Children of eight and over, and the schools and parents who buy for them, want to learn what a program is without a screen, chip or app. They need a mechanical coding robot kit, built here as a small forklift. The child sets a sequence by hand, switches on, and watches the robot drive, turn, reverse and carry a light load such as a folded card pallet. The sequence repeats until it is switched off, and must be easy to change without tools. Four other builds will later share the same base, so the forklift parts must come off again.

It is used indoors on tables and smooth floors. Children will hold its wheels and forks while it runs, and that must do no harm. It sells at a low price, so cost matters a great deal.

The maker is a toy and hobby-kit firm with a toolroom and moulding presses. Its usual suppliers offer sheet metal, castings, turned and wire parts, rubber, printed prototypes, gears, card, foam, motors and electronics.

| Target | Limit |
|---|---|
| Yearly volume | 60,000 |
| Size, ready to run | 300 long, 120 wide, 240 mm high at most |
| Mass with cells | 450 g at most |
| Payload and lift | 30 g, raised at least 20 mm |
| Speed | 60 to 100 mm/s |
| Program | at least 30 steps |
| Moves | forward, back, 45° and 90° turns both ways, lift, lower |
| Supply | household cells, 3 V, 1 W in normal running |
| Running time | 2 h on a set of cells |
| Home assembly | one screwdriver; no wet glue, no soldering |
| Safety | EN 71-1, EN 62115; cells reached only with a tool |

# The design

### What the robot must do at once

The forks may have to stay up while the robot reverses or turns. So the program needs separate tracks for left turn, right turn, reverse and lift, all read together. The loads are small: 30 g is 0.29 N, and a robot of about 330 g weighs 3.2 N. The hard cases are a child's grip on a wheel or the forks, and 1 W shared by everything.

### Where the program lives

A strip at 4.4 mm a step would be 176 mm long for 40 steps, and would have to be fed in again after each run. A wheel repeats by itself. On a central shaft it would need bearings taken apart for each change, so I make it a hubless ring in an open cradle.

The ring has 40 places on each track: 3 mm holes in both hub ends for steering, 2.2 mm holes in the left rim for reverse, and studs round the outside for lifting. At 28 mm radius the steering holes leave 1.4 mm between them. Sixty places at that pitch would take the ring from 85 to about 113 mm across and the robot to about 238 mm high, right at the limit.

Four clips hook into the ring's side grooves. Drawn out 2.6 mm, they free it. The neck above swings back 68° on its hinge, and the ring lifts out with its pegs in.

### One motor, and why reverse is mechanical

Two motors would steer simply, but each needs its own gear train and a switch worked by the program. One size 130 motor is cheaper. Reversing its current would also run the program backward, so reverse belongs in the gears.

A lever swings 14° about the last reduction gear. At rest one 18-tooth idler drives the axle. Swung over, two 12-tooth idlers drive it the other way at the same ratio. A spring returns the lever to forward.

### Turning on a foot

A steered castor needs a differential, since the wheels, 88.6 mm apart, travel 139 mm differently in a quarter turn. Instead, a peg swings a crank that pushes a rubber foot down beside one wheel. The foot starts 3 mm above the floor and is pushed down about 6 mm, so it lifts that wheel while the other drives the robot round.

The far wheel runs 72.9 mm from the foot. Another 45° therefore takes 57 mm, or 0.70 s, in which the ring turns 11.7°. The short and long peg heads span 5.7° and 17.8°, which is 12.1° apart.

### Speed and torque

A worm would reduce in one step but can waste more than half the power. Four spur and crown pairs of 36:10 give 168:1 and pass about 66% at 90% each. The 16:28 step to the axle makes 294:1, so 9,000 rpm becomes 30.6 rpm. On 51 mm tyres that is 82 mm/s.

The axle gets 0.5 N mm × 294 × 0.9⁶ = 78 N mm if it has the motor to itself. Rolling drag of a tenth of the weight needs 0.32 N × 25.5 mm = 8 N mm.

The ring turns at 2.8 rpm through 3,225:1, one round in 21.5 s. It gets 0.5 N mm × 3,225 × 0.9⁸ = 0.69 N m. I estimate that a full program needs 0.5 to 0.76 N m at its worst place. There the motor slows and draws more current.

### When a child holds on

Two ripple clutches with moulded spring fingers protect the teeth. The first, in the fast train, should slip at about 9 N mm when a wheel is held; running takes up to about 7. The second, in the ring's drive, slips at 0.24 N m, or 1.04 N m at the ring.

The ring's driving gear runs on a hollow ABS pin, 5 mm outside and 2.6 mm inside. At slip, with friction left out, its two meshes push the same way: (40 N × 2.65 mm + 33 N × 7.8 mm) / 11.4 mm³ = 32 MPa. That is close to what ABS bears, so a spigot on the gear bridge props the pin from within.

### Lifting level

A mast with a sliding carriage can jam when pushed off centre. Parallel links 50.5 mm long keep the carriage upright on plain pins. Pegs press down the rear lobe of a rocker, which turns the upper links about 32° and raises the forks about 25 mm.

With about 30 g of carriage and 30 g of load, the peg force at the top is 0.59 N × 50 mm / 16 mm = 1.8 N. Weight brings the forks down. A ramp peg three places long makes them sink and not drop.

The load, about 77 mm ahead of the front rollers when raised, tips with 23 N mm. The robot's own weight, near the axle, holds with about 200 N mm. The rollers hang 1.3 mm above a level floor and catch any nod. A steel ball carries the tail.

### Materials and tools

At 60,000 a year, injection moulding suits nearly every piece. Structural parts are ABS with walls near 1.6 mm. The body parts along its middle, so gears lie in one half and the other closes over them. Dowels align the halves; one hole is round and the others are slots, to allow for unequal shrinkage.

Gears are acetal against nylon at almost every mesh, at module 0.5 in the fast train and 0.8 in the slow. Latches are polypropylene, because they flex. Tyres and feet are TPE for grip.

Two 2 mm wire shafts and a 3 mm hexagon axle are steel; the axle's flats drive both wheels. The three return springs are identical: 0.35 mm wire at about 0.19 N/mm, stretched 2.3 mm when fitted, pull about 0.45 N. Foam pads are die cut.

### Cells and leads

Two AA cells would run longer, but are 50 mm long before their contacts and would widen the head. Two AAA cells fit a 52 mm holder across it. The holder slides out on the left behind a cap with one screw.

The leads loop under the roof, so that they can follow the holder out. They run down the neck, bow round the hinge and plug into a small board with the switch. Its 0.5 A resettable fuse isn't in the model yet. The motor and board come ready soldered.

### Building and servicing it

1. Build the right half: clips, shafts, gears and motor, then the bridge.
2. Lay the reversing lever, idlers, the rest of the ring drive, axle and board on top, and close the body.
3. Fit the tail, jacks and cranks.
4. Peg the ring and clip it in.
5. Add neck and head, and connect the plug.
6. Plug on the forklift and rollers, and press on the wheels.

All 16 screws are 2.2 mm tapping screws, in two lengths.

### Check against the brief

- **Volume:** not shown. Moulding suits 60,000 a year, but cavities and press hours have to be worked out.
- **Size:** met. About 267 mm long over the mouldings and 272 mm over the lead's bow, 12 mm more with the forks up, 108 mm wide, 210 mm high, against 300, 120 and 240 mm.
- **Mass:** estimated at 330 g against 450 g, but not shown; the pieces are to be added up and weighed.
- **Payload and lift:** about 25 mm of lift meets 20 mm. At its worst place a full program may take 0.18 of the second clutch's 0.24 N m; to be tested.
- **Speed:** 82 mm/s at the motor's rated load. Its curve must show 6,600 to 11,000 rpm, for 60 to 100 mm/s, with few pegs and many; to be tested under a full program.
- **Program:** met, 40 places against 30 steps, changed without tools. A 90° turn takes 2.6 places, or three whole ones, so 30 steps can include five if the others take one each.
- **Moves:** all provided; the turn angles depend on floor grip and are to be tested.
- **Supply:** 3 V met. Running at 0.3 A takes 0.9 W, but the heaviest programs may pass 1 W, and a slipping clutch takes about 1.5 W; to be tested. At 0.76 N m the ring asks 0.55 N mm of the motor, rated at 0.5, so the peg forces must come down.
- **Running time:** about 0.8 Ah / 0.3 A = 2.7 h against 2 h; the cells' capacity at a full program's current is to be found and tested.
- **Held wheels or forks:** to be tested. The first clutch has a narrow band between 7 and 9 N mm, and the hollow pin has little in reserve. The clutch's spread, the propped pin's stress and the finger gaps at the links must be worked out before release.
- **Home assembly:** one screwdriver, and the foam pads are self-adhesive. Pressing in the shafts by hand is to be tested.
- **Safety:** the cells are behind a screw; both standards are to be tested, once the fuse is in.
- **Other builds:** the forklift unplugs; the other four are still to be designed.
- **Cost:** not costed. Pieces and tools must be priced, and the buyer asked for a limit.

design.py (build123d, millimetres) builds the pieces and their assembly, and ends with product, the parts list, where each made piece names the folder of its shop programs. Its other words: bodies: what moves as one, the first standing still; joins: how the copies of a body hold; joints: a tree, each at 0 in the pose drawn; holds_by: the pair that keeps a setting, or hand, or load; stops: copies that meet at the end of a range; loops: pins that close a linkage; couples: gears, screws, belts and cables; followers: pushed along until they touch; rolls: how it runs on the floor; springs: their two ends; cables: drawn only; order: each copy with the way it comes from, and how far; show: about six seconds of the product at work; slack: loose by nature, but captive; along: threaded on before the wire is fixed; limbs: a latch, tab or flap that bends as part of its piece; yearly: how many are made in a year; spec: the ratings, loads, sizes and flows of such a product; turn: leaves its place by turning; drives: what moves each axis; tools: tool points with their payload. Part 1 of 4:

FILE: design.py
"""Five-in-one mechanical coding robot, built as a forklift.

One motor turns the wheels and a hubless coding wheel. Pegs in that wheel lift the forks, swing the reversing lever, and push down a jack beside either wheel to steer.
The robot faces -x. Most pieces are drawn in side view: their X and Y are the robot's x and z, and their Z runs across it, toward its left side. Every moulding is drawn along its Z.
"""
from functools import cache
from math import acos, atan2, copysign, cos, degrees, dist, pi, radians, sin, sqrt, tan

from build123d import *


def polar(radius, angle, centre=(0, 0)):
    return centre[0] + radius * cos(radians(angle)), centre[1] + radius * sin(radians(angle))


def heading(a, b):
    return degrees(atan2(b[1] - a[1], b[0] - a[0]))


def corner(a, b, c):
    """A triangle's angle between its sides a and b."""
    return degrees(acos((a * a + b * b - c * c) / (2 * a * b)))


def apex(a, from_a, b, from_b, side=1):
    """The point at these distances from a and b, to the left (1) or right (-1) of the way from a to b."""
    return polar(from_a, heading(a, b) + side * corner(from_a, dist(a, b), from_b), a)


# Mouldings and fits
WALL = 1.6
RIB = 1.2
COVE, ROOT = WALL / 2, WALL / 4  # radii in the inside corners between walls, and at the roots of ribs and bosses
GATE_SINK = 0.5  # a gate that another piece passes lies this far below the face
DRAFT, LEAST_DRAFT = 0.7, 0.5
GRIP, LEAD = 2.5, 3  # pegs and sockets are straight for this length, then taper by this angle
PRESS, FIRM, SLIP = 0.05, 0.09, 0.06  # a plain peg over its socket; crush ribs over it; the room between the ribs
PLAY = 0.3  # a bearing over its journal
END_PLAY = 0.2
SCREW, SCREW_HOLE, SCREW_WELL, SCREW_BOSS, SCREW_TOWER, SCREW_SEAT = 2.2, 2.4, 4.8, 5, 7.6, 2
PILOT, PILOT_DEPTH = 1.75, 9
SCREW_LENGTH, LONG_SCREW = 9.5, 16
PIN_HEAD, PIN_JOURNAL, PIN_PEG = (6, 1.2), (4, 5.2), (3, 4.4)  # the headed pivot pin: diameter and length of each step
CAP_HEAD, CAP_PEG = (5.6, 2.5), (2.4, 8)  # the white cap of crank pivots and spring posts
PLUG, OUTRIGGER_PLUG = 4, (5.6, 6.5)  # across the flats of the attachments' plugs; the outriggers' is wider and longer, to bear a hand on the carriage
DOWEL, DOWEL_LENGTH, MOUTH = 2.4, 6, 0.3  # locating pins, and the lead-in of a hole

# Gearing
FINE, COARSE = 0.5, 0.8  # modules
PINION_TEETH, WHEEL_TEETH = 10, 36
SUN_TEETH, FORWARD_TEETH, REVERSE_TEETH, AXLE_TEETH, NOSE_TEETH = 16, 18, 12, 28, 32
TRANSFER_TEETH, CODING_TEETH, BACK_TEETH, CRADLE_TEETH, RING_TEETH = 26, 15, 25, 30, 96  # the robot runs 44 mm for each place of the coding wheel
CODING_SHAFT, CODING_JOURNAL, CODING_FLATS, CODING_PIN = 6.2, 4.8, 4, 3.4
# The two overload clutches: ripples, their crest and valley radii, fingers, their radii and sweep, the nib's diameter, the spokes' width
MOTOR_CLUTCH, CODING_CLUTCH = (24, (6.9, 7.35), 3, (5.7, 6.6), 75, 1.6, 2.2), (32, (11, 11.7), 4, (8.2, 10.4), 60, 1.8, 3)
ADDENDUM, DEDENDUM, BACKLASH, SHIFT = 1.05, 1.3, 0.14, 0.35  # in modules: the backlash comes off each tooth, and the shift thickens the fine pinions at their wheels' cost
SHAFT, SHAFT_CHAMFER, SHAFT_BORE, SHAFT_SEAT, GEAR_PIN = 2, 0.2, 2.08, 1.97, 3


def apart(a, b, module=COARSE):
    return module * (a + b) / 2


# Axes, in side view
TYRE_D = 51
AXLE = (0, TYRE_D / 2)
RING = (24, 105)
SUN = (24.5, 31)
CROWN = polar(apart(PINION_TEETH, WHEEL_TEETH, FINE), -44, SUN)
CRADLE = polar(apart(RING_TEETH, CRADLE_TEETH), -58, RING)
CODING = polar(apart(CODING_TEETH, BACK_TEETH), -62, CRADLE)
TRANSFER = apex(SUN, apart(PINION_TEETH, TRANSFER_TEETH), CODING, apart(TRANSFER_TEETH, WHEEL_TEETH), 1)
NOSE = polar(apart(AXLE_TEETH, NOSE_TEETH), 144, AXLE)
SWING = 14  # of the reversing lever
FORWARD = apex(SUN, apart(SUN_TEETH, FORWARD_TEETH), AXLE, apart(FORWARD_TEETH, AXLE_TEETH), -1)
REVERSE_1 = polar(apart(SUN_TEETH, REVERSE_TEETH), 283, SUN)
REVERSE_2 = apex(REVERSE_1, apart(REVERSE_TEETH, REVERSE_TEETH), polar(dist(SUN, AXLE), heading(SUN, AXLE) + SWING, SUN), apart(REVERSE_TEETH, AXLE_TEETH), 1)
HINGE = (93.5, 94)
CRANK = (9, 60)
UPPER_PIVOT, LOWER_PIVOT = (-43.5, 100), (-43.5, 69)
LINK, LINK_ANGLE, LIFT = 50.5, 222, 33
UPPER_END, LOWER_END = polar(LINK, LINK_ANGLE, UPPER_PIVOT), polar(LINK, LINK_ANGLE, LOWER_PIVOT)
ROLLER, ROLLER_D = (-64.5, 11.3), 20
TAIL_BALL_D = 8  # the castor ball in the tail
TAIL_BALL, TAIL_MIDDLE = (78.3, TAIL_BALL_D / 2), 7.8
HEAD_BALL, HEAD_BALL_D = (19.6, 164), 6  # inside the neck
O_RING, O_RING_SQUEEZE = (2, 1.5), 0.2  # bore and cord of the two rings that grip the ball
O_RING_LEVEL = sqrt((HEAD_BALL_D / 2 + O_RING[1] * (0.5 - O_RING_SQUEEZE)) ** 2 - (sum(O_RING) / 2) ** 2)

# Levels across the gearbox, from its right side to its left
MOTOR_LEVEL, MOTOR_TILT = -8, 10
MOTOR_FRONT, MOTOR_LENGTH, MOTOR_D, MOTOR_FLATS = 16.5, 25, 20, 15  # size 130; along its axis from the crown's shaft
MOTOR_BED_CORNER = 3.2  # keeps the motor's bed out of the housing's round wall
MOTOR_TAG = (7, 2.5)  # its two terminals, on the end cap
CROWN_LEVELS = (-14, -12.9, -11.4, -5.9)  # hub, disc, pinion, end
SECOND_LEVELS, CLUTCH_FLOOR = (-13.2, -9.9, -6.7, -2.4), -8.7  # hub, wheel, pinion, end
CLUTCH_GATES, GATE_GROOVE = 4.7, (1.1, 0.4)  # radius of the gates under the clutch's spokes; half width and depth of the groove in the cup that clears them
THIRD_LEVELS, GATE_PIPS = (-5.8, -4.4, -2.9, 0.7), 5.5  # its wheel runs clear of the motor's pinion and the sun gear's gates; three pips at this radius keep its own off the hub's face
SUN_LEVELS = (-2.3, 0.6, 4.8, 11.1, 16.3)  # wheel, journal, sun, pinion, end
BRIDGE_LEVELS, CROWN_STOP = (0.9, 2.5), 2.2  # a lip in the bridge keeps the crown's shaft in
IDLER_LEVELS = (4.9, 10.6)
LEVER_LEVELS, ARM_LEVELS = (2.7, 4.7), (4.9, 7.3)
SLOW_LEVELS, CODING_HUB, CODING_FLOOR = (11.3, 16.3), 8.3, 12.8  # transfer gear and coding gear
CRADLE_LEVELS, CRADLE_BACK = (-8.6, -4.2), -14
CRADLE_JOURNAL, CRADLE_CORE, CRADLE_SHOULDER = 5, 2.6, -5.8  # the cradle gear's hollow pin, which bears both its meshes: outside, bore and end
AXLE_GEAR_LEVELS, NOSE_LEVELS = (1, 9), (-3.2, 3.2)
SUN_JOURNAL, PINION_LENGTH = 14.8, 4.5
LEVER_TIP, LEVER_TIP_D = polar(33.1, 84, SUN), 3
LEVER_STOP = (12.5, 340)  # radius and direction of the post that ends the lever's swing
SPRING_D, SPRING_WIRE, SPRING_COILS, SPRING_SPAN = 3.6, 0.35, 20, 13
SPRING_FREE = (SPRING_COILS + 1) * SPRING_WIRE + 2 * (SPRING_D - 2 * SPRING_WIRE)  # both lengths are inside the hooks, which go round the posts
SPRING_FITTED = SPRING_SPAN + CAP_PEG[0] + FIRM
LEVER_HOOK = polar(18, 330, SUN)
LEVER_ANCHOR = polar(SPRING_SPAN, 68, LEVER_HOOK)
BRIDGE_SCREWS, BRIDGE_DOWELS = [(42, 43), (27, 48)], [(17.5, 16.5), (40, 34)]
BRIDGE_OUTLINE = [(11, 43, 2), (11.5, 34, 2), (14.5, 27, 4), (13.5, 15, 2), (20, 12, 3), (36.5, 12.5, 3), (45.4, 22.5, 3), (47.2, 37.6), (51.2, 37.6), (51.6, 33.2), (61.8, 33.4), (72, 39.2), (75, 44, 1), (64, 43, 3), (49, 43.6), polar(2.4, -14, CRADLE), polar(2.4, 140, CRADLE), (40, 51, 3), (17, 51, 3)]

# Coding wheel and its pegs
PLACES = 40
STEP = 360 / PLACES
HUB_RADII, HUB_HALF = (25, 31.5), 12
FLANGE_RADII, FLANGE_HALF, GROOVE_RIBS = (34, 35.6), 9, 10
RIM_RADIUS, RIM_LEVELS, RING_TEETH_END = 39.4, (-3.4, 3.6), -8.4
MARK_SIZE, MARK_RADII = (5.2, 19), (24.85, 22.6)  # the start mark in the bore
STUD_TIP, STUD = 42.5, (3, 2.6)
STEER_HOLES, STEER_PIN, REVERSE_HOLES, REVERSE_PIN = 28, 3, 37.3, 2.2
TASK_TOP, RAMP_FOOT, TASK_HALF, RAMP_LENGTH = 47.3, 43.2, 3, 3  # a ramp is three places long, so that the forks sink and don't drop
STEER_TOP, STEER_LEVELS, STEER_HEADS = 37.5, (14.4, 18), {1: 5.7, 2: 17.8}  # degrees across the heads that turn the robot 45 and 90 degrees
REVERSE_TOP, REVERSE_LEVEL = 43, 7.6
PEG_GAP = 0.2  # degrees between neighbours
# The program, by places on the wheel
TASK_PLACES, RAMP_PLACES, REVERSE_PLACES = (*range(4, 9), *range(14, 20)), (2, 12), range(5, 10)  # two lifts, each with a ramp behind it
LEFT_SHORT, LEFT_LONG = (12, 22, 23), (4.5, 15.5, 18.5)
RIGHT_SHORT, RIGHT_LONG = (9, 19, 20), (0.5, 4.5, 15.5)

# Clips, along the coding wheel's radius
CLIP_ANGLES = {"front": 221, "rear": -32}
CLIP_STEMS = {"front": 22.6, "rear": 26.6}
CLIP_RADIUS, CLIP_STEM, CLIP_HALF, CLIP_PLAY = 52.5, (6, 5.3), 4.5, 0.1
CHEEK_LEVELS = (FLANGE_HALF + END_PLAY, 21.6)  # the cheeks' toes centre the wheel between them
CLIP_LEVELS, HOOK_TIP, CLIP_TRAVEL = (9.4, 11.2), 6.8, 2.6  # drawn out, the hook clears the flange and the plate stays under the steering pegs
GUIDE_LEVELS = (CLIP_LEVELS[1] + CLIP_TRAVEL, 20.6)
CLIP_RIBS, CLIP_TOP = (38.3, 43.1), 19
NIB, NIB_RAMP, DETENT = (5.15, 17.8), (0.6, 0.8), 0.4  # the outer ribs are springs: their nibs' crest and slope, and how far the cheeks' ridges bend them
FINGER_BEND, FINGER_SWING = 13.4, 6  # the level about which such a rib bends, and by how many degrees
SPIGOT, SLEEVE_D = 3.6, 5.6
KNOB_D, KNOB_HEIGHT = 10, 3

# Body: outlines in side view, and how far each stands out from the joint between the halves
SIDE_FACE, NOSE_FACE, CRADLE_FACE, ARC_FACE, LUG_FACE, KEEL_FACE = 21, 20.5, 18.5, 23, 10, 15
CRADLE_RADIUS = 49.2
GEARBOX_OUTLINE = [(6.5, 11, 2), (20, 8.4, 8), (39, 9.2, 5), (48, 14, 4), (51, 36), (52, 48.5, 2), (24, 47, 40), (7.5, 50, 2)]
CRADLE_OUTLINE = [(3, 52), (9, 42), (62, 42), (82, 66), (82.2, 78.3), (69.4, 86.3), (3, 66)]
ARC_CENTRE, ARC_RADII, ARC_BEVEL = (35, 92), (62.5, 57), 13
ARC_OUTLINE = [(38, 39, 2), (44, 24), (100, 24), (100, 68.8), (76, 82.3), (68, 61, 40), (50, 47, 30)]
SPINE_OUTLINE, SPINE_RADIUS, SPINE_FACE = [(70, 56), (84, 42), (104, 62), (104, 80), (80, 80)], 63.7, 8.5
LUG_OUTLINE = [(74, 78), (89.8, 66.4), (97.5, 79), (98.5, 84, 3), (103.5, 87.5, 1), (103.5, 90.5), (96, 90.5), (93, 98), (86, 98, 3), (75.5, 94, 2)]
LUG_D, LUG_ROOM_END = 12, 100.5  # the tip of the neck's stop is solid
HUMP_OUTLINE, HUMP_LEVELS = [(33, 53), (38, 62.5, 2), (50, 66.5, 3), (58, 66.5, 2), (62, 60), (50, 52)], (8.5, 19.5)
VENTS = [(48, 52), (52.5, 54), (56.5, 56.5)]
HUMP_BOSSES, HUMP_BOSS_D = {"left": (45, 62), "right": (53, 60.5)}, 7.4
ARC_FACET = ((85.4, 67), (82.2, 80.3), ARC_FACE, 62)
BEAM_OUTLINE = [(-37, 60.5), (-37, 48), (14, 48), (14, 54), (2, 61, 4), (-5, 63.5, 6)]
BEAM_FACET = ((-32, 49), (0, 52.5), 0.5, 17)
NOSE_OUTLINE = [(-46, 53, 1.5), (-37, 22.5, 2), (-26, 17.5), (-26, 28), (-31.5, 41, 4), (-30, 51), (-30, 60.3), (-37, 60.3, 2)]
NOSE_FACET = ((-46, 53), (-37, 22.5), 12.5, 24)
NOSE_LUG_LEVELS = (9.5, 11.5)  # the arm that carries the nose gear's pin; the outrigger's boss comes down onto it
KEEL_OUTLINE = [(-33, 28), (-33, 21), (-27, 17.8), (-4, 12.3), (-4, 27)]
KEEL_FACET = ((-27, 17.8), (-4, 12.3), 7, 32)
TOWER_OUTLINE = [(-33, 57.5), (0, 60), (-4, 65), (-14, 66), (-24, 74), (-27, 78), (-33, 78)]
TOWER_SOCKET, TOP_LUG, UPPER_SOCKET, LOWER_SOCKET, TAIL_SOCKET = (-24, 66), (-30, 78), (-37.5, 46.5), (-31, 30.5), (58.8, 19.5)
TAIL_PIN, TAIL_PIN_D = (67.5, 17.8), 3.4  # a second peg, so that the tail's load twists neither
TUBE_D, TUBE_END, TUBE_FLOOR, WHEEL_HUB, HUB_PLAY = 28.4, 38.5, 28, 7, 0.2
HOUSING_SPAN, HOUSING_HALF, HOUSING_FACES = (8, 46.9), 12.5, {"left": 5.5, "right": 20.7}
HOUSING_WEB = [(47, 28), (76.5, 35), (73.5, 54), (50, 50)]
GEAR_WINDOW = [(50.5, 37), (51, 31.5), (62, 32.5), (72.5, 38.5), (76.5, 44.5), (74, 51.5), (64, 46)]
BODY_SCREWS = [(-21, 22), (-6, 58), (71.6, 62.4), (93.5, 94)]  # driven from the right
SCREW_PLACES = {"keel": KEEL_FACE, "beam": NOSE_FACE, "arc": ARC_FACE}  # of the first three; the fourth goes through the neck's hinge
BODY_DOWELS = [((9, 13), "gearbox", SIDE_FACE), ((44.3, 15.6), "gearbox", SIDE_FACE), ((-24, 58.6), "beam", NOSE_FACE), ((78.6, 92), "lug", LUG_FACE)]
MASTER_DOWEL, SLOT = BODY_DOWELS[1][0], 0.6  # this one's hole is round; the other pins sit in slots this much longer, which point at it, so that the halves may shrink unequally
WINDOW_AT, WINDOW_TILT = (-41.5, 38.5), 16.5
WINDOW_OUTLINE = [(0, -10.3), (5.8, -10, 2.5), (11.9, 15, 3), (10, 19.6, 2), (0, 19.9)]  # across and up the nose; one half
FRAME_DEPTH, FRAME_PEG = 7.6, 3
BOARD_ANGLE, BOARD_RADIUS, BOARD_SIZE = -28, 57.6, (22, 13, 1.6)  # the switch board in the body's back
SOCKET_AT, SWITCH_AT, MOTOR_PADS = 5.5, -3.5, -8.3  # along the board
SOCKET_PINS, SOCKET_PITCH, SWITCH_PITCH, SWITCH_LEGS, MOTOR_PAD_X = SOCKET_AT + 0.55, 2, 2, 8.2, 2.5
SOCKET_SIZE, SWITCH_SIZE, SWITCH_TRAVEL = (4.5, 5.9, 6), (4.3, 8.6, 4.7), 2  # JST PH, two poles; slide switch SS12D07
LATCH_AT, LATCH_ANGLE, LATCH_ARMS, LATCH_SWING = (85.5, 84.5), 139, (9.5, -8.5), 13
LATCH_PLUG, LATCH_ROOT, LATCH_BEND, LATCH_LEVELS, THUMB_LEVEL, THUMB_D = (1.5, 4), 5, 11, (15, 17.5), 23, 6.2
LATCH_STOP = LATCH_BEND + polar(LATCH_LEVELS[0] - LATCH_BEND, 90 + LATCH_SWING, polar(THUMB_D / 2 - LATCH_ARMS[1], 180 + LATCH_SWING))[1]  # the level at which a squeezed tab lands

# Steering
CRANK_FINGER, CRANK_ARM, CRANK_SWING = polar(11.5, 64, CRANK), (21, 59), 32
CRANK_LEVELS, CRANK_POST, CRANK_TIP = (21.3, 35), 4.8, 4
CRANK_HOOK = (6.3, 68.6)
CRANK_ANCHOR = polar(SPRING_SPAN, 202, CRANK_HOOK)
HOOK_SEAT, HOOK_ROOM = 24.3, 3.7
JACK_X, JACK_PINS, JACK_SEAT = 18.7, (22, 44), 26
JACK_TRAVEL = CRANK_ARM[1] - polar(dist(CRANK, CRANK_ARM), heading(CRANK, CRANK_ARM) - CRANK_SWING, CRANK)[1]
JACK_MIDDLE = JACK_SEAT + PIN_JOURNAL[1] / 2
FINS, FIN_PITCH, FIN_X = 4, 2.7, 24.2
FOOT_X, FOOT_D, FOOT_SPAN, FOOT_PEG = 13.5, 8, (3, 9), 3  # behind the wheel

# Wheels
TYRE_LEVELS = (39.8, 48.8)
TYRE_STRETCH, RIM_D, AXLE_FLATS, AXLE_HALF, AXLE_END = 1, 46, 3, 44, 2.4  # rim, and hexagon axle with its chamfered ends
DOME_D, DOME_RING, DOME_HEIGHT, DOME_PEGS = 48, 20, 5, 15

# Neck
NECK_FACE, NECK_INNER, NECK_OPEN, NECK_SWING = 12.6, 48.7, 66, 68
NECK_OUTLINE = [(60, 97), (89, 97), (91, 104, 5), (89, 119, 30), (80, 141, 30), (56, 159.5, 40), (34, 163.5, 3), (26, 168.5, 2), (13, 168.5, 1), (19, 156, 2), (28, 153), (50, 125)]
NECK_BAND = [(76.5, 98.5), (86, 96.5), (88, 106, 10), (87, 119, 20), (83, 130, 20), (75, 142, 20), (62, 152, 20), (53, 158), (50, 155), (62, 147, 15), (68, 140), (76, 130), (72.5, 124), (77, 116, 4)]
NECK_BAND_ROOM = [(78.6, 101), (85, 101), (86.1, 106), (85.1, 118.6), (81.3, 129.2), (73.4, 140.8), (70.8, 139.4), (78, 130.2), (74.7, 124), (78.7, 116.5)]
NECK_FOOT = [polar(-0.06, 58, polar(run, heading(*CRADLE_OUTLINE[4:6]), CRADLE_OUTLINE[4])) for run in (22, 8.5)]  # the shut neck stands on the cradle's end
NECK_FLANGE = [*NECK_FOOT, (79.5, 82.6), (82.5, 89), (92, 93), (90, 103), (77, 103), (76, 116), (71, 124), (74, 130), (66, 139), (55, 130)]
NECK_FACET = ((13, 168.5), (19, 156), 9.5, 40)
NECK_ARM = [(72.4, 122.5), (72.9, 115.5), (82, 115.5), (93.3, 114.6), (93.3, 123.6)]
NECK_BAND_FACE, NECK_ARM_FACE, NECK_SKIRT = 19.5, 22.6, (LUG_FACE + PLAY, 14)
NECK_EYE, NECK_STUD, CAP_FACE = (93.3, 119.1), (81.5, 114.5), 23
NECK_TOWERS = [((27, 160.5), 13.6), ((65, 144), 20), ((97, 104.3), 17)]  # place and height; a screw in each
NECK_TUBES = [((51, 161), 6.2, 23.8), ((75, 154), 4.8, 22.7)]
NECK_SLOTS = [((85, 100), (85, 112)), ((82.5, 126), (80.5, 131)), ((71.5, 142.5), (73.5, 140)), ((56, 154), (61, 150.5))]

# Head, about the middle of its ears
HEAD_AT, HEAD_TILT, ROOF_RISE = (15, 192.8), 3, 2
HEAD_FRONT, HEAD_REAR, HEAD_HALF, HEAD_TOP, HEAD_BOTTOM, FACE_DEPTH = -14.5, 32.5, 25.5, 15.7, -14.5, 3
HEAD_SCREWS, HEAD_SCREW_SEAT, TONGUE = (-11.2, 19.6), -7.8, 2  # driven from below
EYE_Y, EYE_Z, EYE_SEAT, EYE_LENGTH, FLUTES = 12.5, -2, 19, 12.5, 16
EAR_D, EAR_SEAT, EAR_SCREW, EAR_PEG = 27, 29, 23, 8.9
HOLDER_SPAN, HOLDER_HALF, HOLDER_HEIGHT, CELL_D, CELL_LENGTH = (-8.6, 15.4), 26, 12.6, 10.3, 44.3  # for two IEC R03 (AAA) cells
HOLDER_RAILS = (HOLDER_SPAN[0] + 3, HOLDER_SPAN[1] - 3)
CELL_PITCH, WIRE_Y, WIRE_D, WIRE_GRIP = 11.2, 14, 1.2, 1.1  # the button squeezes the wires to WIRE_GRIP
COLLAR_FLAT, BULKHEAD, CAP_TONGUE, CAP_SLIDE = -10.3, 27.6, (1, 4.4, 1.2), 1.3  # the tongue's reach, width and thickness
LEAD_X, LEAD_NOTCH = 3.4, (5, 9)  # the holder's leads leave its far end on top, and follow it out through a notch
POST_X, POST_PLUG, POST_STEM, POST_SEAT, POST_BARB = 3, 4.4, 4, 5.5, 0.5
HEAD_TURN, POST_FIN = 45, (5.5, 2.4)  # the reach and thickness of the fin that ends the head's turn
NECK_BALL = polar(dist(HEAD_AT, HEAD_BALL), heading(HEAD_AT, HEAD_BALL) + HEAD_TILT)  # where the ball lies in the head's own frame
POST_OFFSET = (NECK_BALL[0], HEAD_BOTTOM - NECK_BALL[1])

# Lift
LINK_SEAT, LINK_HALF, LINK_DEPTH = 24, 4.5, 4.8
STOP_REACH = {1: 13, -1: 5}  # along the lower link, to its lower and upper stop
BRACKET_LEVELS, EYE_LEVELS = (NOSE_FACE, 22.6), (14, 18.4)
BRACKET_OUTLINE = [(-52, 56, 2), (-47, 43, 2), (-34, 41, 2), (-33, 73), (-33, 84, 2), (-37, 87), (-52, 87)]
ROCKER_SHAFT, ROCKER_FLATS, LOBE_HALF = 6.6, 5.2, 2.6
ROCKER_OUTLINE = [(-6, -5, 2), (4, -5, 2), (12, -1), (25.2, 3, 0.6), (14, 10, 0.8), (6.5, 5), (5.5, 7.5), (9, 21, 0.6), (1, 20, 0.8), (-6.5, 7, 4)]
SHIELD_OUTLINE = [(-7.6, -8.5), (-6, -8.5), (-5.6, 2, 3), (-2, 5.4), (-2.8, 6.9), (-7.2, 2.8, 4)]
COLUMN_X, COLUMN_Z, COLUMN_LEVELS, COLUMN_WALL = (-94.5, -88), (7.5, 65), (22, 37.5), 1.3
WEB_OUTLINE = [(-89, 27), (-76, 32, 3), (-76, 71.5, 3), (-86, 71.5, 2), (-89, 64)]
RUNGS = (7.5, 18.5, 27, 37, 47.5, 56.5, 63.8)
BAR_X, BAR_Z, BAR_END, BAR_PEG = -84.5, (43.5, 58), 20.5, 3
PAD_SIZE, PAD_CORNER, PAD_AT = (16, 42, 6), 1, (29.3, 43)
TINE_AT, TINE_Y, TINE_TILT, TINE_SECTION, TINE_PLUG = (COLUMN_X[0] - 0.3, 11.2), 32.3, 2.5, (10.2, 6.6), (9, 6, 3)
ROOT_LENGTH, TIP_LENGTH = 30, 38.5
OUTRIGGER_LEVELS = (41.5, 46.5)
OUTRIGGER_BAR = [(-40.5, 16.6, 1), (-42.5, 23, 1), (-70, 16, 4), (-82, 17.4), (-94, 15.4, 1), (-88, 5.5, 1.5), (-65, 7.4, 6)]
OUTRIGGER_MOUNT = [(-36, 31), (-36.5, 27), (-41.5, 25, 1), (-40.4, 20), (-25, 19.5, 1.5), (-22, 24, 1.5), (-27, 31)]
TAIL_OUTLINE, TAIL_FACE = [(54.5, 12.6, 1), (73, 2.2, 1), (85.2, 2.2, 0.8), (76.3, 18.6, 2), (65, 21), (63, 23.5, 1), (56, 23.5, 1.5)], 15.4
TAIL_PEGS = [(74, 14.5), (67.5, 9)]


# Sketches
def outline(points):
    """A polygon; a third number rounds its corner."""
    ends = []
    for before, (x, y, *radius), after in zip(points[-1:] + points[:-1], points, points[1:] + points[:1]):
        p = Vector(x, y)
        a, b = ((Vector(*q[:2]) - p).normalized() for q in (before, after))
        half = radians(a.get_angle(b)) / 2
        ends.append([p + a * (radius[0] / tan(half)), p + (a + b).normalized() * radius[0] * (1 / sin(half) - 1), p + b * (radius[0] / tan(half))] if radius else [p])
    edges = []
    for here, there in zip(ends, ends[1:] + ends[:1]):
        edges += [Edge.make_three_point_arc(*here)] if len(here) > 1 else []
        edges.append(Edge.make_line(here[-1], there[0]))
    face = Face(Wire(edges))
    return face if face.normal_at().Z > 0 else -face


def disc(at, d):
    return Face(Wire.make_circle(d / 2, Plane((*at, 0))))


def rectangle(x0, x1, y0, y1, *radius):
    return outline([(x, y, *radius) for x, y in ((x0, y0), (x1, y0), (x1, y1), (x0, y1))])


def oblong(at, length, width, angle=0):
    return placed(rectangle(-length / 2, length / 2, -width / 2, width / 2), at, angle)


def hexagon(at, flats):
    return outline([polar(flats / sqrt(3), 60 * k, at) for k in range(6)])


def ribbed_hole(at, across, other=None):
    """A hole for a hexagon, or for an oblong of across by other, with a crush rib on each wall."""
    walls = [(90 * k, (across, other)[k % 2]) for k in range(4)] if other else [(30 + 60 * k, across) for k in range(6)]
    hole = oblong(at, across + SLIP, other + SLIP) if other else hexagon(at, across + SLIP)
    return (hole - [oblong(polar((size - FIRM + 1) / 2, angle, at), 1, size * (0.55 if other else 0.33), angle) for angle, size in walls]).face()


def strip(a, b, width):
    """A slot with round ends about a and b."""
    p = [polar(width / 2, heading(a, b) + turn, end) for end, turn in ((b, -90), (b, 0), (b, 90), (a, 90), (a, 180), (a, 270))]
    return Face(Wire([Edge.make_three_point_arc(*p[:3]), Edge.make_line(p[2], p[3]), Edge.make_three_point_arc(*p[3:]), Edge.make_line(p[5], p[0])]))


def pin_seat(at, d):
    """The left half's hole for a pin of the right half, or the boss round it."""
    return disc(at, d) if at == MASTER_DOWEL else strip(*(polar(way * SLOT / 2, heading(at, MASTER_DOWEL), at) for way in (-1, 1)), d)


def sector(r0, r1, angle):
    outer, inner = ([polar(r, k * angle / 2) for k in (-1, 0, 1)] for r in (r1, r0))
    return Face(Wire([Edge.make_three_point_arc(*outer), Edge.make_line(outer[2], inner[2]), Edge.make_three_point_arc(*inner[::-1]), Edge.make_line(inner[0], outer[0])]))


def toothed(teeth, module=COARSE, shift=0):
    """A spur gear of 20 degrees with a tooth on +X; each flank is one arc through three points of its involute. Root and tip follow half of the shift, which keeps a land on a pinion's tip."""
    pitch = module * teeth / 2
    base, root, tip = pitch * cos(radians(20)), pitch - (DEDENDUM - shift / 2) * module, pitch + (ADDENDUM + shift / 2) * module

    def half(r):
        press = acos(min(base / r, 1))
        return degrees((pi / 2 - BACKLASH + 2 * shift * tan(radians(20))) / teeth + tan(radians(20)) - radians(20) - tan(press) + press)

    edges = []
    for k in range(teeth):
        at = 360 * k / teeth
        rise, fall = ([polar(r, at + way * half(r)) for r in (root, pitch + shift * module / 2, tip)][::-way] for way in (-1, 1))
        edges += [Edge.make_three_point_arc(*rise), Edge.make_line(rise[2], fall[0]), Edge.make_three_point_arc(*fall), Edge.make_line(fall[2], polar(root, at + 360 / teeth - half(root)))]
    return Face(Wire(edges))


def placed(shape, at, angle=0):
    return Location((*at, 0), angle) * shape


def inset(face, by):
    return Face(face.outer_wire().offset_2d(-by, Kind.INTERSECTION)) if by else face


# Features
def prism(sketch, z0, z1, draft=DRAFT):
    """The sketch, true to size at z0, drawn to z1 with draft."""
    solids = []
    for face in sketch.faces():
        solid = Solid.extrude(Pos(0, 0, z0) * face, (0, 0, z1 - z0))
        walls = [f for f in solid.faces() if abs(f.normal_at().Z) < 0.5]
        solids.append(solid.draft(walls, Plane((0, 0, z0), z_dir=(0, 0, z1 - z0)), draft) if draft else solid)
    return solids[0] if len(solids) == 1 else Compound(solids)


def pad(sketches, z0, z1, draft=DRAFT, mode=Mode.ADD):
    add([prism(sketch, z0, z1, draft) for sketch in (sketches if isinstance(sketches, list) else [sketches])], mode=mode)


def pocket(sketches, z0, z1, draft=DRAFT):
    """Opens at z0 and narrows toward its floor at z1."""
    pad(sketches, z0, z1, draft, Mode.SUBTRACT)


def coved(room, mouth_level=0, radius=COVE):
    """A room with its corners rounded, all but those of its mouth."""
    room, sides = room.solid(), {}
    for face in room.faces():
        for edge in face.edges():
            sides.setdefault(edge, []).append(face.normal_at(edge @ 0.5))
    return room.fillet(radius, [edge for edge, normals in sides.items() if normals[0].get_angle(normals[-1]) > 15 and abs((edge @ 0.5).Z - mouth_level) > 0.01])


def rooted(sketches, floor, tip, draft=DRAFT):
    """Ribs or bosses with a radius at their root, on a wall whose face is at the level floor."""
    back = floor + copysign(0.6, floor - tip)
    for sketch in sketches if isinstance(sketches, list) else [sketches]:
        solid = (prism(sketch, back, tip, draft) + prism(inset(sketch, -ROOT - 0.1), back, floor, 0)).solid()
        add(solid.fillet(ROOT, solid.faces().filter_by(Plane.XY).sort_by(Axis.Z)[1].inner_wires()[0].edges()))


def turned(profile, at=(0, 0), mode=Mode.ADD):
    """A profile of (radius, z) revolved about the upright through at."""
    revolve(Plane((*at, 0), x_dir=(1, 0, 0), z_dir=(0, -1, 0)) * outline(profile), Axis((*at, 0), (0, 0, 1)), mode=mode)


def post(sketch, z0, z1, draft=LEAST_DRAFT, lead=0.25):
    """A pin that something turns or hangs on, with a lead-in at its tip z1."""
    solid = prism(sketch, z0, z1, draft)
    add(solid.chamfer(lead, None, solid.edges().group_by(Axis.Z)[-1 if z1 > z0 else 0]))


def peg(sketch, z0, z1, free=0):
    """A peg that grips in a socket, whose mouth lies free mm from its root z0."""
    knee = z0 + copysign(free + GRIP, z1 - z0)
    pad(sketch, z0, knee, 0)
    post(sketch, knee, z1, LEAD, 0.2)


def ribbed_peg(at, d, z0, z1, free=0):
    """A peg for a socket of d: six flats leave crush ribs, which grip without splitting the boss."""
    with BuildPart(mode=Mode.PRIVATE) as ribs:
        peg(disc(at, d + FIRM), z0, z1, free)
        pad(hexagon(at, 0.95 * d), z0, z1, 0, Mode.INTERSECT)
    add(ribs.part)


def hex_peg(at, flats, z0, z1, angle=0):
    """A peg that carries torque in a hexagon socket, with a crush rib on each flat."""
    peg(placed(hexagon((0, 0), flats - SLIP), at, angle), z0, z1)
    peg(disc(at, flats + FIRM), z0, z1)


def socket(sketches, z0, z1):
    """Takes a peg; its mouth is at z0."""
    knee = z0 + copysign(GRIP, z1 - z0)
    pocket(sketches, z0, knee, 0)
    pocket(sketches, knee, z1, LEAD)


def mouth(at, d, z, way, size=MOUTH):
    """The lead-in of a hole of d that runs from z in the direction way."""
    add(Solid.make_cone(d / 2 + size, d / 2 - size, 2 * size, Plane((*at, z), z_dir=(0, 0, way))), mode=Mode.SUBTRACT)


def lengthwise(points, x0, x1):
    """A profile of (y, z) drawn from x0 to x1."""
    return Solid.extrude(Plane.YZ.offset(x0) * outline(points), (x1 - x0, 0, 0))


def facet(solid, a, b, z, lean, wall=0):
    """Bevels the solid from the line a to b at height z; what lies left of that line stays."""
    out = Vector(*polar(cos(radians(lean)), heading(a, b) - 90), sin(radians(lean)))
    return solid.split(Plane(Vector(*a, z) - out * wall, z_dir=out), Keep.BOTTOM)


def rounded(solid, radius, along=None):
    """Rounds the edges of the solid's top face; along picks those that run in one direction."""
    edges = solid.edges().group_by(Axis.Z)[-1]
    return solid.fillet(radius, edges.filter_by(along) if along else edges)


def tub(sketch, depth, wall=0):
    """A shell's outer body from the joint face, or with wall its room."""
    return prism(inset(sketch, wall), 0, depth - wall)


def underpin(wall, overhang, top):
    """Turns a wall's draft round where something overhangs it at the level top."""
    add(prism(inset(wall, -top * tan(radians(DRAFT)) - 0.05), top, 0) & prism(overhang, 0, top, 0))


def tower(within, beyond, top, skin, low=0):
    """A boss that is drafted both ways: toward the joint within the skin, and outward beyond it."""
    add(prism(within, top - WALL / 2, low) & skin)
    if beyond:
        add(prism(beyond, low, top) - skin)


def twin(part):
    """The piece for the other side."""
    with BuildPart() as other:
        add(part.mirror(Plane.XY))
    return other.part


SIDE = Rot(90, 0, 0)
FLIP = Rot(180, 0, 0)
MOTOR_AXIS = Location((*CROWN, 0), MOTOR_TILT)
BOARD_FRAME = Location((*polar(BOARD_RADIUS, BOARD_ANGLE, ARC_CENTRE), 0), BOARD_ANGLE)  # X out of the body, Y up the board
WINDOW_FRAME = Location(Plane((*WINDOW_AT, 0), x_dir=(0, 0, 1), z_dir=(*polar(-1, WINDOW_TILT), 0)))  # X across, Y up the nose, Z out of it


def window():
    return outline(WINDOW_OUTLINE + [(-x, *rest) for x, *rest in WINDOW_OUTLINE[-2:0:-1]])


# Body
def body_bulk(side, wall=0):
    """The bodies that make up one half of the chassis, or with wall their rooms."""
    arc_limit = Solid.revolve(Plane((*ARC_CENTRE, 0), x_dir=(0, 1, 0), z_dir=(1, 0, 0)) * outline([(0, -1), (ARC_RADII[0] - wall, -1), (ARC_RADII[0] - 0.3 - wall, ARC_BEVEL - wall / 4), (ARC_RADII[1] - 0.55 - 1.15 * wall, ARC_FACE + 1), (0, ARC_FACE + 1)]), 360, Axis((*ARC_CENTRE, 0), (0, 0, 1)))
    lug, nose = (outline([p[:2] if wall and p[2:] < (wall + COVE,) else p for p in points]) for points in (LUG_OUTLINE, NOSE_OUTLINE))  # the cove rounds a room's tight corners
    housing = tub(rectangle(*HOUSING_SPAN, -HOUSING_HALF, HOUSING_HALF), HOUSING_FACES[side], wall)
    gearbox = tub(outline(GEARBOX_OUTLINE), SIDE_FACE, wall)
    return {
        "gearbox": gearbox if wall else rounded(gearbox, 1.5),
        "cradle": prism(inset(outline(CRADLE_OUTLINE), wall) - disc(RING, 2 * (CRADLE_RADIUS + wall)), 0, CRADLE_FACE - wall, LEAST_DRAFT),
        "arc": facet((tub(outline(ARC_OUTLINE), ARC_FACE, wall) & arc_limit).solid(), *ARC_FACET, wall),
        "spine": prism(inset(outline(SPINE_OUTLINE), wall) & disc(ARC_CENTRE, 2 * (SPINE_RADIUS - wall)), 0, SPINE_FACE - wall),
        "lug": tub(lug, LUG_FACE, wall) & prism(rectangle(60, LUG_ROOM_END if wall else 110, 60, 100), 0, SIDE_FACE),
        "housing": MOTOR_AXIS * rounded(housing, {"left": 5, "right": 12}[side] - wall, Axis.X),
        "web": tub(outline(HOUSING_WEB), HOUSING_FACES[side] - 1, wall),
        "beam": facet(tub(outline(BEAM_OUTLINE), NOSE_FACE, wall), *BEAM_FACET, wall),
        "nose": facet(tub(nose, NOSE_FACE, wall), *NOSE_FACET, wall),
        "keel": facet(tub(outline(KEEL_OUTLINE), KEEL_FACE, wall), *KEEL_FACET, wall),
        "tube": tub(disc(AXLE, TUBE_D), TUBE_FLOOR + WALL if wall else TUBE_END, wall),
    }


def clip_station(stem):
    """Two cheeks with toes beside the wheel's flange, a cross bar, the stem's guide and the rib on which the knob comes home; X runs along the wheel's radius."""
    (low, high), (floor, top), (crest, level), (rise, run) = CHEEK_LEVELS, GUIDE_LEVELS, NIB, NIB_RAMP
    bar, (long, wide) = CLIP_RIBS[1] + 0.7, CLIP_STEM
    pad(rectangle(38.4, 59, -8, 8, 0.8), low, high, LEAST_DRAFT)
    pad([outline([(FLANGE_RADII[0], way * 5.7, 0.4), (FLANGE_RADII[0], way * 7.8, 0.6), (40, way * 7.8), (40, way * 5.7)]) for way in (-1, 1)], low, HUB_HALF + 0.8)
    pad(rectangle(bar + 0.2, bar + 2.3, -6.4, 6.4), high, high + 1.4)
    pad(rectangle(CLIP_RADIUS + long / 2 + 0.3, CLIP_RADIUS + KNOB_D / 2 + 0.3, -2, 2), high - 1, stem)
    pocket(rectangle(38, 57.8, -CLIP_HALF - 0.4, CLIP_HALF + 0.4), 0, floor)
    pocket(rectangle(bar + 2.5, CLIP_RADIUS + long / 2 + 0.15, -5.6, 5.6), ARC_FACE + 0.1, top)
    pocket(rectangle(bar + 2.6, CLIP_RADIUS + long / 2, -5.5, 5.5) - rectangle(CLIP_RADIUS - long / 2 - RIB, 60, -wide / 2 - RIB, wide / 2 + RIB), top, floor + WALL)
    pocket(oblong((CLIP_RADIUS, 0), long + CLIP_PLAY, wide + CLIP_PLAY), CLIP_LEVELS[1], high + 0.5, LEAST_DRAFT)
    # Between the cheeks: a ridge on each side, which the clip's nibs click over
    ridge, ramp = crest - DETENT, level + DETENT * run / rise
    wall = [(ridge + rise + 0.15, low - 1), (ridge + rise, ramp - run), (ridge, ramp), (ridge, 2 * level + CLIP_TRAVEL - ramp), (ridge + rise, 2 * level + CLIP_TRAVEL - ramp + run), (ridge + rise + 0.05, high + 2)]
    add(lengthwise(wall + [(-y, z) for y, z in wall[::-1]], 37, bar + 1) & prism(rectangle(36, bar + 0.15, -9, 9), low - 1, high + 2, LEAST_DRAFT), mode=Mode.SUBTRACT)

def body_half(side):
    """What both halves have, drawn outward along +Z."""
    bulks = body_bulk(side)
    with BuildPart() as half:
        add(bulks["gearbox"])
        add(bulks["tube"])
        fillet(half.edges(Select.NEW), COVE)  # behind the wheel
        for name in [name for name in bulks if name not in ("gearbox", "tube")]:
            add(bulks[name])
        underpin(outline(BEAM_OUTLINE), rectangle(-33.1, 0, 59.5, 70), 19)
        pad(strip(polar(-11, 20, NOSE), NOSE, 6), *NOSE_LUG_LEVELS)
        pad(outline(HUMP_OUTLINE), *HUMP_LEVELS[::-1])
        pad(outline(TOWER_OUTLINE), NOSE_FACE, 17.5)
        pad(strip((TOP_LUG[0] - 1.5, 60), (TOP_LUG[0] - 1.5, TOP_LUG[1]), 2.6), NOSE_FACE, 12)
        pad([disc(TOP_LUG, 7.4), disc(TOWER_SOCKET, 8.4)], NOSE_FACE, 12)
        pad(disc(CRANK, 7.2), 16, CRANK_LEVELS[0] - END_PLAY)
        underpin(outline(BEAM_OUTLINE), rectangle(5, 12, 54, 62), 16.5)
        rooms = body_bulk(side, WALL)
        if side == "right":  # the screws' towers divide two rooms; the beam's rear one is too narrow for a cove at its tower
            for name, (x, _), rear in zip(("keel", "beam"), BODY_SCREWS, (SCREW_TOWER / 2, -2)):
                room = rooms.pop(name)
                rooms |= {(name, end): room & prism(rectangle(*span, 0, 70), 0, NOSE_FACE) for end, span in enumerate(((-40, x - SCREW_TOWER / 2), (x + rear, 20)))}
        for room in rooms.values():
            add(coved(room), mode=Mode.SUBTRACT)

        # Axle tube; the wheel hub's bearing runs on inward as a sleeve that keeps the axle gear in its place
        stop = {"left": AXLE_GEAR_LEVELS[1], "right": -AXLE_GEAR_LEVELS[0]}[side] + END_PLAY
        add(coved(prism(disc(AXLE, TUBE_D - 1 - 2 * WALL), TUBE_END, TUBE_FLOOR + WALL), TUBE_END), mode=Mode.SUBTRACT)
        rooted(disc(AXLE, WHEEL_HUB + 4), TUBE_FLOOR + WALL, TUBE_FLOOR + 4.5)
        rooted(disc(AXLE, WHEEL_HUB + 3.6), TUBE_FLOOR, stop, LEAST_DRAFT)
        pocket(disc(AXLE, WHEEL_HUB + HUB_PLAY), TUBE_FLOOR + 4.5, stop + WALL, LEAST_DRAFT)
        pocket(disc(AXLE, AXLE_FLATS + 1.2), stop, stop + WALL, 0)
        mouth(AXLE, AXLE_FLATS + 1.2, stop, 1)
        mouth(AXLE, WHEEL_HUB + HUB_PLAY, TUBE_FLOOR + 4.5, -1)

        for end, angle in CLIP_ANGLES.items():
            with Locations(Location((*RING, 0), angle)):
                clip_station(CLIP_STEMS[end])

        for at, name, top in BODY_DOWELS:
            tower((pin_seat if side == "left" else disc)(at, DOWEL + 2.8), None, top, bulks[name])

        # Nose: window, sockets for the attachments, and the lug of the nose gear
        tower(disc(UPPER_SOCKET, 8), disc(UPPER_SOCKET, 7.6), NOSE_FACE, bulks["nose"], 8)
        tower(disc(LOWER_SOCKET, 9.6), disc(LOWER_SOCKET, 9.2), NOSE_FACE, bulks["nose"], NOSE_LUG_LEVELS[1])
        tower(placed(rectangle(3.2, 9, -2.8, 2.8), LOWER_SOCKET, heading(*NOSE_FACET[:2]) - 90), None, NOSE_FACE, bulks["nose"], 14.5)  # fills the knife-edged gap between that boss and the sloping wall
        pad(disc(NOSE, 5.6), NOSE_LUG_LEVELS[0], NOSE_LEVELS[1] + END_PLAY)
        add(WINDOW_FRAME * prism(window(), 5, -FRAME_DEPTH - 4.5, 0), mode=Mode.SUBTRACT)
        add(WINDOW_FRAME * Pos(0, 6.6, FRAME_PEG / 2 - FRAME_DEPTH) * Solid.make_box(13.4, FRAME_PEG + 0.1, FRAME_PEG + 0.1, Plane((0, -FRAME_PEG / 2 - 0.05, -FRAME_PEG / 2 - 0.05))), mode=Mode.SUBTRACT)
        pocket(disc(NOSE, COARSE * NOSE_TEETH + 3.2) - disc(NOSE, 6), 0, NOSE_LEVELS[1] + 0.8)
        pocket(rectangle({"left": -25.4, "right": -16.6}[side], -12, 25, 28), 0, NOSE_LEVELS[1] + 0.8)  # the gear's room would leave the keel's wall feather-edged here
        socket([hexagon(UPPER_SOCKET, PLUG), disc(TOP_LUG, PLUG)], NOSE_FACE, NOSE_FACE - 5.4)
        socket(hexagon(LOWER_SOCKET, OUTRIGGER_PLUG[0]), NOSE_FACE, NOSE_FACE - OUTRIGGER_PLUG[1] - 0.3)
        pocket(disc(TOWER_SOCKET, 5.4), NOSE_FACE, 13.5)
        pocket([oblong(at, 3, 5, 30) for at in VENTS], HUMP_LEVELS[1], CRADLE_FACE - 0.4, 0)
        pad(disc(HUMP_BOSSES[side], HUMP_BOSS_D), CRADLE_FACE - 1, SIDE_FACE)
        pocket(oblong(HUMP_BOSSES[side], HUMP_BOSS_D + 1, 1, 45), SIDE_FACE, SIDE_FACE - 0.7, 0)

        # Steering: the crank's post, the spring's post and the jack's two seats
        pad(disc(CRANK, CRANK_POST), CRANK_LEVELS[0] - END_PLAY, CRANK_LEVELS[1] + END_PLAY, 0.5)
        pocket(disc(CRANK, 2.6), 0, 24.5, LEAST_DRAFT)
        socket(disc(CRANK, CAP_PEG[0]), CRANK_LEVELS[1] + END_PLAY - HOOK_ROOM, CRANK_LEVELS[1] - CAP_PEG[1] - 1)
        pocket(disc(CRANK, CAP_PEG[0] + 0.2), CRANK_LEVELS[1] + END_PLAY, CRANK_LEVELS[1] + END_PLAY - HOOK_ROOM)
        pad(disc(CRANK_ANCHOR, 5), NOSE_FACE - 2, HOOK_SEAT)
        socket(disc(CRANK_ANCHOR, CAP_PEG[0]), HOOK_SEAT, HOOK_SEAT - CAP_PEG[1] + HOOK_ROOM)
        pad([disc((JACK_X, z), 6.8) for z in JACK_PINS], SIDE_FACE - 0.5, JACK_SEAT)
        socket([disc((JACK_X, z), PIN_PEG[0]) for z in JACK_PINS], JACK_SEAT, SIDE_FACE)

        # Neck hinge and the latch's socket
        tower(disc(HINGE, LUG_D + 0.4), disc(HINGE, LUG_D), LUG_FACE, bulks["lug"])
        pad(oblong(LATCH_AT, LATCH_PLUG[0] + 4.8, LATCH_PLUG[1] + 3.6, LATCH_ANGLE), LUG_FACE - 1, 0)
        # Two blocks take the robot's weight off the latch's leg when it is carried by the neck, and a third ends the squeeze
        with Locations(Location((*LATCH_AT, 0), LATCH_ANGLE)):
            pad(rectangle(-1.5, 1.5, -5.2, -LATCH_PLUG[1] / 2 - 0.42), LUG_FACE - 0.5, LATCH_LEVELS[0] - 0.8, LEAST_DRAFT)
            pad(rectangle(LATCH_ARMS[1] - 2.2, LATCH_ARMS[1] + 1.2, 3.25, 6), LUG_FACE - 0.5, LATCH_LEVELS[1] - 0.5, LEAST_DRAFT)
            pad(rectangle(LATCH_ARMS[1] - 4.1, LATCH_ARMS[1] - 1.6, -1.6, 1.6), LUG_FACE - 0.5, LATCH_STOP)
        pocket(oblong(LATCH_AT, LATCH_PLUG[0] + 2, LATCH_PLUG[1] + 0.8, LATCH_ANGLE), LUG_FACE, LATCH_ROOT)
        pocket(oblong(LATCH_AT, *LATCH_PLUG, LATCH_ANGLE), LATCH_ROOT, 0, 0)
        pocket(oblong(LATCH_AT, LATCH_PLUG[0] + 2, LATCH_PLUG[1] + 0.8, LATCH_ANGLE), 0, LATCH_ROOT - GRIP)

        # Grooves for the board, and windows for its socket and switch
        length, width, thick = BOARD_SIZE
        for way, skin in ((-1, bulks["arc"]), (1, bulks["arc"] + bulks["lug"] + bulks["spine"])):
            add(BOARD_FRAME * prism(rectangle(-thick - 2 + way * 0.8, 4.4, way * (length / 2 - 2.2), way * (length / 2 + 1.6)), ARC_FACE - 1, 3.5) & skin)
        with Locations(BOARD_FRAME):
            pocket(rectangle(-thick - 0.1, 0.1, -length / 2 - 0.15, length / 2 + 0.15), 0, width / 2 + 0.1, LEAST_DRAFT)
            for at, size in ((SOCKET_AT, SOCKET_SIZE), (SWITCH_AT, SWITCH_SIZE)):
                pocket(rectangle(0, 9, at - size[0] / 2 - 0.4, at + size[0] / 2 + 0.4), 0, size[1] / 2 + 0.4)

        # Bearing of the coding gear's shaft, under a dimple
        pad(disc(CODING, 7.6), ARC_FACE - 1, SLOW_LEVELS[1] + END_PLAY)
        pocket(disc(CODING, 4.8), ARC_FACE, 20)
    return half.part


def swung(place, angle=SWING):
    """Where a place on the reversing lever goes."""
    return polar(dist(SUN, place), heading(SUN, place) - angle, SUN)


@cache
def make_left_body():
    with BuildPart() as body:
        add(body_half("left"))
        # Ways out for the forward idler, the reversing lever, the cradle gear's arm and the coding gear
        pocket(strip(FORWARD, swung(FORWARD), COARSE * FORWARD_TEETH + 3), 0, IDLER_LEVELS[1] + 0.9)
        pocket(rectangle(22, 38, 52, 60), 0, ARM_LEVELS[1] + 0.8)
        pocket([rectangle(37, 58, 53, 72), rectangle(46, 56, 36.8, 44.6)], 0, BRIDGE_LEVELS[1] + 0.8)
        pocket(outline(GEAR_WINDOW) - disc(CODING, 9), 0, SLOW_LEVELS[1] + 0.8)
        pocket(disc(CODING, COARSE * WHEEL_TEETH + 2.6) - disc(CODING, 9), HOUSING_FACES["left"] + 1, SLOW_LEVELS[1] + 0.5)
        # Ribs that keep the idlers and the spring's hooks on their pins
        rooted([strip(swung(at, -degrees(2 / dist(SUN, at))), swung(at, SWING + degrees(2 / dist(SUN, at))), WALL) for at in (FORWARD, REVERSE_1, REVERSE_2, LEVER_HOOK)] + [disc(LEVER_ANCHOR, 2.8)], SIDE_FACE - WALL, IDLER_LEVELS[1] + END_PLAY, LEAST_DRAFT)
        # Shaft ends, and the seats of the right half's pins
        rooted([disc(SUN, 5.4), disc(TRANSFER, 6.2)], SIDE_FACE - WALL, SLOW_LEVELS[1] + END_PLAY)
        pad(disc(TRANSFER, 5.2) - disc(TRANSFER, 2.6), SIDE_FACE, SIDE_FACE + 2)
        for at, d, low, high in ((SUN, SHAFT + SLIP, SLOW_LEVELS[1] + END_PLAY, SIDE_FACE - 1.2), (TRANSFER, GEAR_PIN + 0.05, SLOW_LEVELS[1] + END_PLAY, SIDE_FACE - 1.2), (CODING, 2.5 + END_PLAY, SLOW_LEVELS[1] + END_PLAY, 21)):
            pocket(disc(at, d), low, high, 0 if at == SUN else LEAST_DRAFT)
            mouth(at, d, low, 1)
        for at, d, low, high in ((NOSE, GEAR_PIN + 0.05, NOSE_LEVELS[1] + END_PLAY, NOSE_LUG_LEVELS[0]), *((at, DOWEL + SLIP, 0, DOWEL_LENGTH + 0.4) for at, *_ in BODY_DOWELS)):
            pocket(pin_seat(at, d), low, high, LEAST_DRAFT)
            pocket(pin_seat(at, d + 2 * MOUTH), low, low + 2 * MOUTH, 45)
        # Screw bosses
        for at, (name, top) in zip(BODY_SCREWS, SCREW_PLACES.items()):
            tower(disc(at, SCREW_BOSS), None, top, body_bulk("left")[name])
            pocket(disc(at, PILOT), 0, min(top - 6, PILOT_DEPTH), LEAST_DRAFT)
        pocket(disc(HINGE, PILOT), 0, LUG_FACE, LEAST_DRAFT)
        pocket(disc(HINGE, 8.8) - disc(HINGE, 4.8), LUG_FACE, WALL)
        # Ribs on the motor's flat, the tongue that shuts the cap's slot, and the tail's sockets
        with Locations(MOTOR_AXIS):
            rooted([rectangle(s, s + RIB, -6, 6) for s in (21, 36)], HOUSING_FACES["left"] - WALL, MOTOR_LEVEL + MOTOR_FLATS / 2)
            pad(rectangle(HOUSING_SPAN[1] - WALL, HOUSING_SPAN[1], -3.9, 3.9), 0, MOTOR_LEVEL + 2.1, 0.5)
        tower(strip(TAIL_SOCKET, TAIL_PIN, 7.6), strip(TAIL_SOCKET, TAIL_PIN, 7.1), TAIL_MIDDLE, body_bulk("left")["housing"], TAIL_MIDDLE - 6.4)
        socket([hexagon(TAIL_SOCKET, PLUG), disc(TAIL_PIN, TAIL_PIN_D)], TAIL_MIDDLE, TAIL_MIDDLE - 4.8)
    return body.part


@cache
def make_right_body():
    with BuildPart() as body:
        add(body_half("right"))
        # The cradle gear's slot and pin, and the pin of the coding pinion
        pocket(disc(CRADLE, COARSE * CRADLE_TEETH + 3.2), 0, END_PLAY - CRADLE_BACK + 0.4)
        pad(disc(CRADLE, CRADLE_JOURNAL + 2), HUMP_LEVELS[1] - 1, END_PLAY - CRADLE_BACK)
        rooted(disc(CRADLE, CRADLE_JOURNAL), END_PLAY - CRADLE_BACK, -CRADLE_SHOULDER, LEAST_DRAFT)
        pocket(disc(CRADLE, CRADLE_CORE), -CRADLE_SHOULDER, HUMP_LEVELS[1] - WALL, LEAST_DRAFT)
        mouth(CRADLE, CRADLE_CORE, -CRADLE_SHOULDER, 1, 0.2)
        pad(disc(CODING, 6), SLOW_LEVELS[1] + 1, END_PLAY - CRADLE_BACK)
        post(disc(CODING, CODING_PIN), END_PLAY - CRADLE_BACK, -CRADLE_LEVELS[0])
        post(disc(NOSE, GEAR_PIN), NOSE_LEVELS[1] + 1, -7)
        # Press seats of the two steel shafts, bosses and dowels for the bridge, and the dowels that enter the left half before any shaft does
        for at, level in ((CROWN, CROWN_LEVELS[0]), (SUN, SECOND_LEVELS[0])):
            rooted(disc(at, 5.4), SIDE_FACE - WALL, 0.1 - level)
            pocket(disc(at, SHAFT_SEAT), -level, SIDE_FACE - 1.2, 0)
            mouth(at, SHAFT_SEAT, 0.1 - level, 1, 0.2)
        pad([disc(at, SCREW_BOSS) for at in BRIDGE_SCREWS], CRADLE_FACE + 1.5, -BRIDGE_LEVELS[0])
        pocket([disc(at, PILOT) for at in BRIDGE_SCREWS], -BRIDGE_LEVELS[0], PILOT_DEPTH, LEAST_DRAFT)
        for at in BRIDGE_DOWELS:
            rooted(disc(at, DOWEL + WALL), SIDE_FACE - WALL, -BRIDGE_LEVELS[0], LEAST_DRAFT)
            post(disc(at, DOWEL), -BRIDGE_LEVELS[0], 0.1 - BRIDGE_LEVELS[1], lead=MOUTH)
        for at, *_ in BODY_DOWELS:
            post(disc(at, DOWEL), 0, -DOWEL_LENGTH, lead=0.5)
        # Screw towers
        for at, (name, top) in zip(BODY_SCREWS, SCREW_PLACES.items()):
            within, beyond = (disc(at, SCREW_TOWER), None) if name == "arc" else (oblong(at, SCREW_TOWER + 0.3, 14), disc(at, SCREW_TOWER))
            tower(within, beyond, top, body_bulk("right")[name])
        pocket(disc(NOSE, COARSE * NOSE_TEETH + 2.4) - disc(NOSE, 6), 0, NOSE_LEVELS[1] + 0.6)
        pocket([disc(at, SCREW_WELL + 0.3) for at in BODY_SCREWS[:3]], ARC_FACE, SCREW_SEAT, 0.5)
        add(coved(prism(disc(HINGE, 8.8), LUG_FACE, SCREW_SEAT), LUG_FACE), mode=Mode.SUBTRACT)
        pocket([disc(at, SCREW_HOLE) for at in BODY_SCREWS], SCREW_SEAT, 0, 0)
        # The motor's front wall and cradle, and the slot for its cap
        inside = body_bulk("right", WALL / 2)
        for s in (MOTOR_FRONT, 23, 38):
            rib = MOTOR_AXIS * prism(rectangle(s - 1.75, s - 0.05, -HOUSING_HALF + 0.5, HOUSING_HALF - 0.5), ARC_FACE, 3, LEAST_DRAFT)
            add(rib & inside["housing"].fuse(inside["web"], inside["arc"], inside["gearbox"]))
            fillet(body.edges(Select.NEW).filter_by(lambda edge: edge.length > MOTOR_D / 2 - 2), ROOT)
        with Locations(MOTOR_AXIS):
            bed = prism(rectangle(MOTOR_FRONT, MOTOR_FRONT + MOTOR_LENGTH, -MOTOR_D / 2 - 0.12, MOTOR_D / 2 + 0.12), 3, MOTOR_FLATS / 2 - MOTOR_LEVEL, 0.5)
            add(rounded(bed, MOTOR_BED_CORNER, Axis.X), mode=Mode.SUBTRACT)
            pocket(rectangle(12, MOTOR_FRONT + 1, -3.15, 3.15), 3, 3.05 - MOTOR_LEVEL, 0.5)
            pocket(rectangle(HOUSING_SPAN[1] - 3, HOUSING_SPAN[1] + 1, -4.15, 4.15), 0, 2.05 - MOTOR_LEVEL, 0.5)
    return twin(body.part)


@cache
def make_motor_cap():
    """Closes the motor's housing; drawn along the motor's axis, X."""
    end = HOUSING_SPAN[1]
    with BuildPart() as cap:
        for way in (-1, 1):
            pad([rectangle(end + 0.05, end + 2.3, -13, 13), rectangle(MOTOR_FRONT + MOTOR_LENGTH + 2.05, end - WALL - 0.2, -6, 6)], 0, way * 12.5)
        with Locations(Rot(0, 90, 0)):
            pad(disc((0, 0), 24), 0, end + 5, 0, Mode.INTERSECT)
        pocket(rectangle(0, end - 1, -8, 8), 5, 13, 0)
        pocket(rectangle(0, end - 1, -8, 8), -5, -13, 0)
        for way in (-1, 1):
            pad(rectangle(end - 2.5, end + 1, -4, 4), 0, way * 2)
            pad(rectangle(end + 1, end + 4.3, -5, 5), 0, way * 1.2)
    return cap.part


@cache
def make_bridge():
    """Shuts the reduction gears in, screens the motor from the gear window, and carries the posts of the reversing room"""
    low, high = BRIDGE_LEVELS
    with BuildPart() as bridge:
        pad(outline(BRIDGE_OUTLINE) + disc(CRADLE, 5.2), low, high)
        pad(disc(CRADLE, 5.2), low, CRADLE_LEVELS[1] + END_PLAY)
        post(disc(CRADLE, CRADLE_CORE - 0.1), CRADLE_LEVELS[1] + END_PLAY, CRADLE_LEVELS[0])  # props the cradle gear's pin from within
        pad(disc(TRANSFER, 5.6), high, SLOW_LEVELS[0] - END_PLAY)
        post(disc(TRANSFER, GEAR_PIN), SLOW_LEVELS[0] - END_PLAY, SIDE_FACE - 1.5)
        pocket(disc(TRANSFER, 2.6), low, SLOW_LEVELS[0] - 1.8)
        post(disc(polar(*LEVER_STOP, SUN), GEAR_PIN), high, LEVER_LEVELS[1] + 0.3)
        post(disc(LEVER_ANCHOR, CAP_PEG[0] + 0.1), high, IDLER_LEVELS[1])
        pocket([disc(SUN, SUN_JOURNAL + 0.6), *(disc(at, SCREW_HOLE) for at in BRIDGE_SCREWS)], high, low, 0)
        for at, d, floor in ((CROWN, SHAFT, CROWN_STOP), *((at, DOWEL, high) for at in BRIDGE_DOWELS)):
            pocket(disc(at, d + SLIP), low, floor, 0)
            mouth(at, d + SLIP, low, 1, 0.2)
        pocket(disc(CROWN, 1.3), low, high, 0)
        pocket(disc(CRADLE, CRADLE_CORE - 0.6), high, CRADLE_LEVELS[1] + END_PLAY + WALL)
    return bridge.part
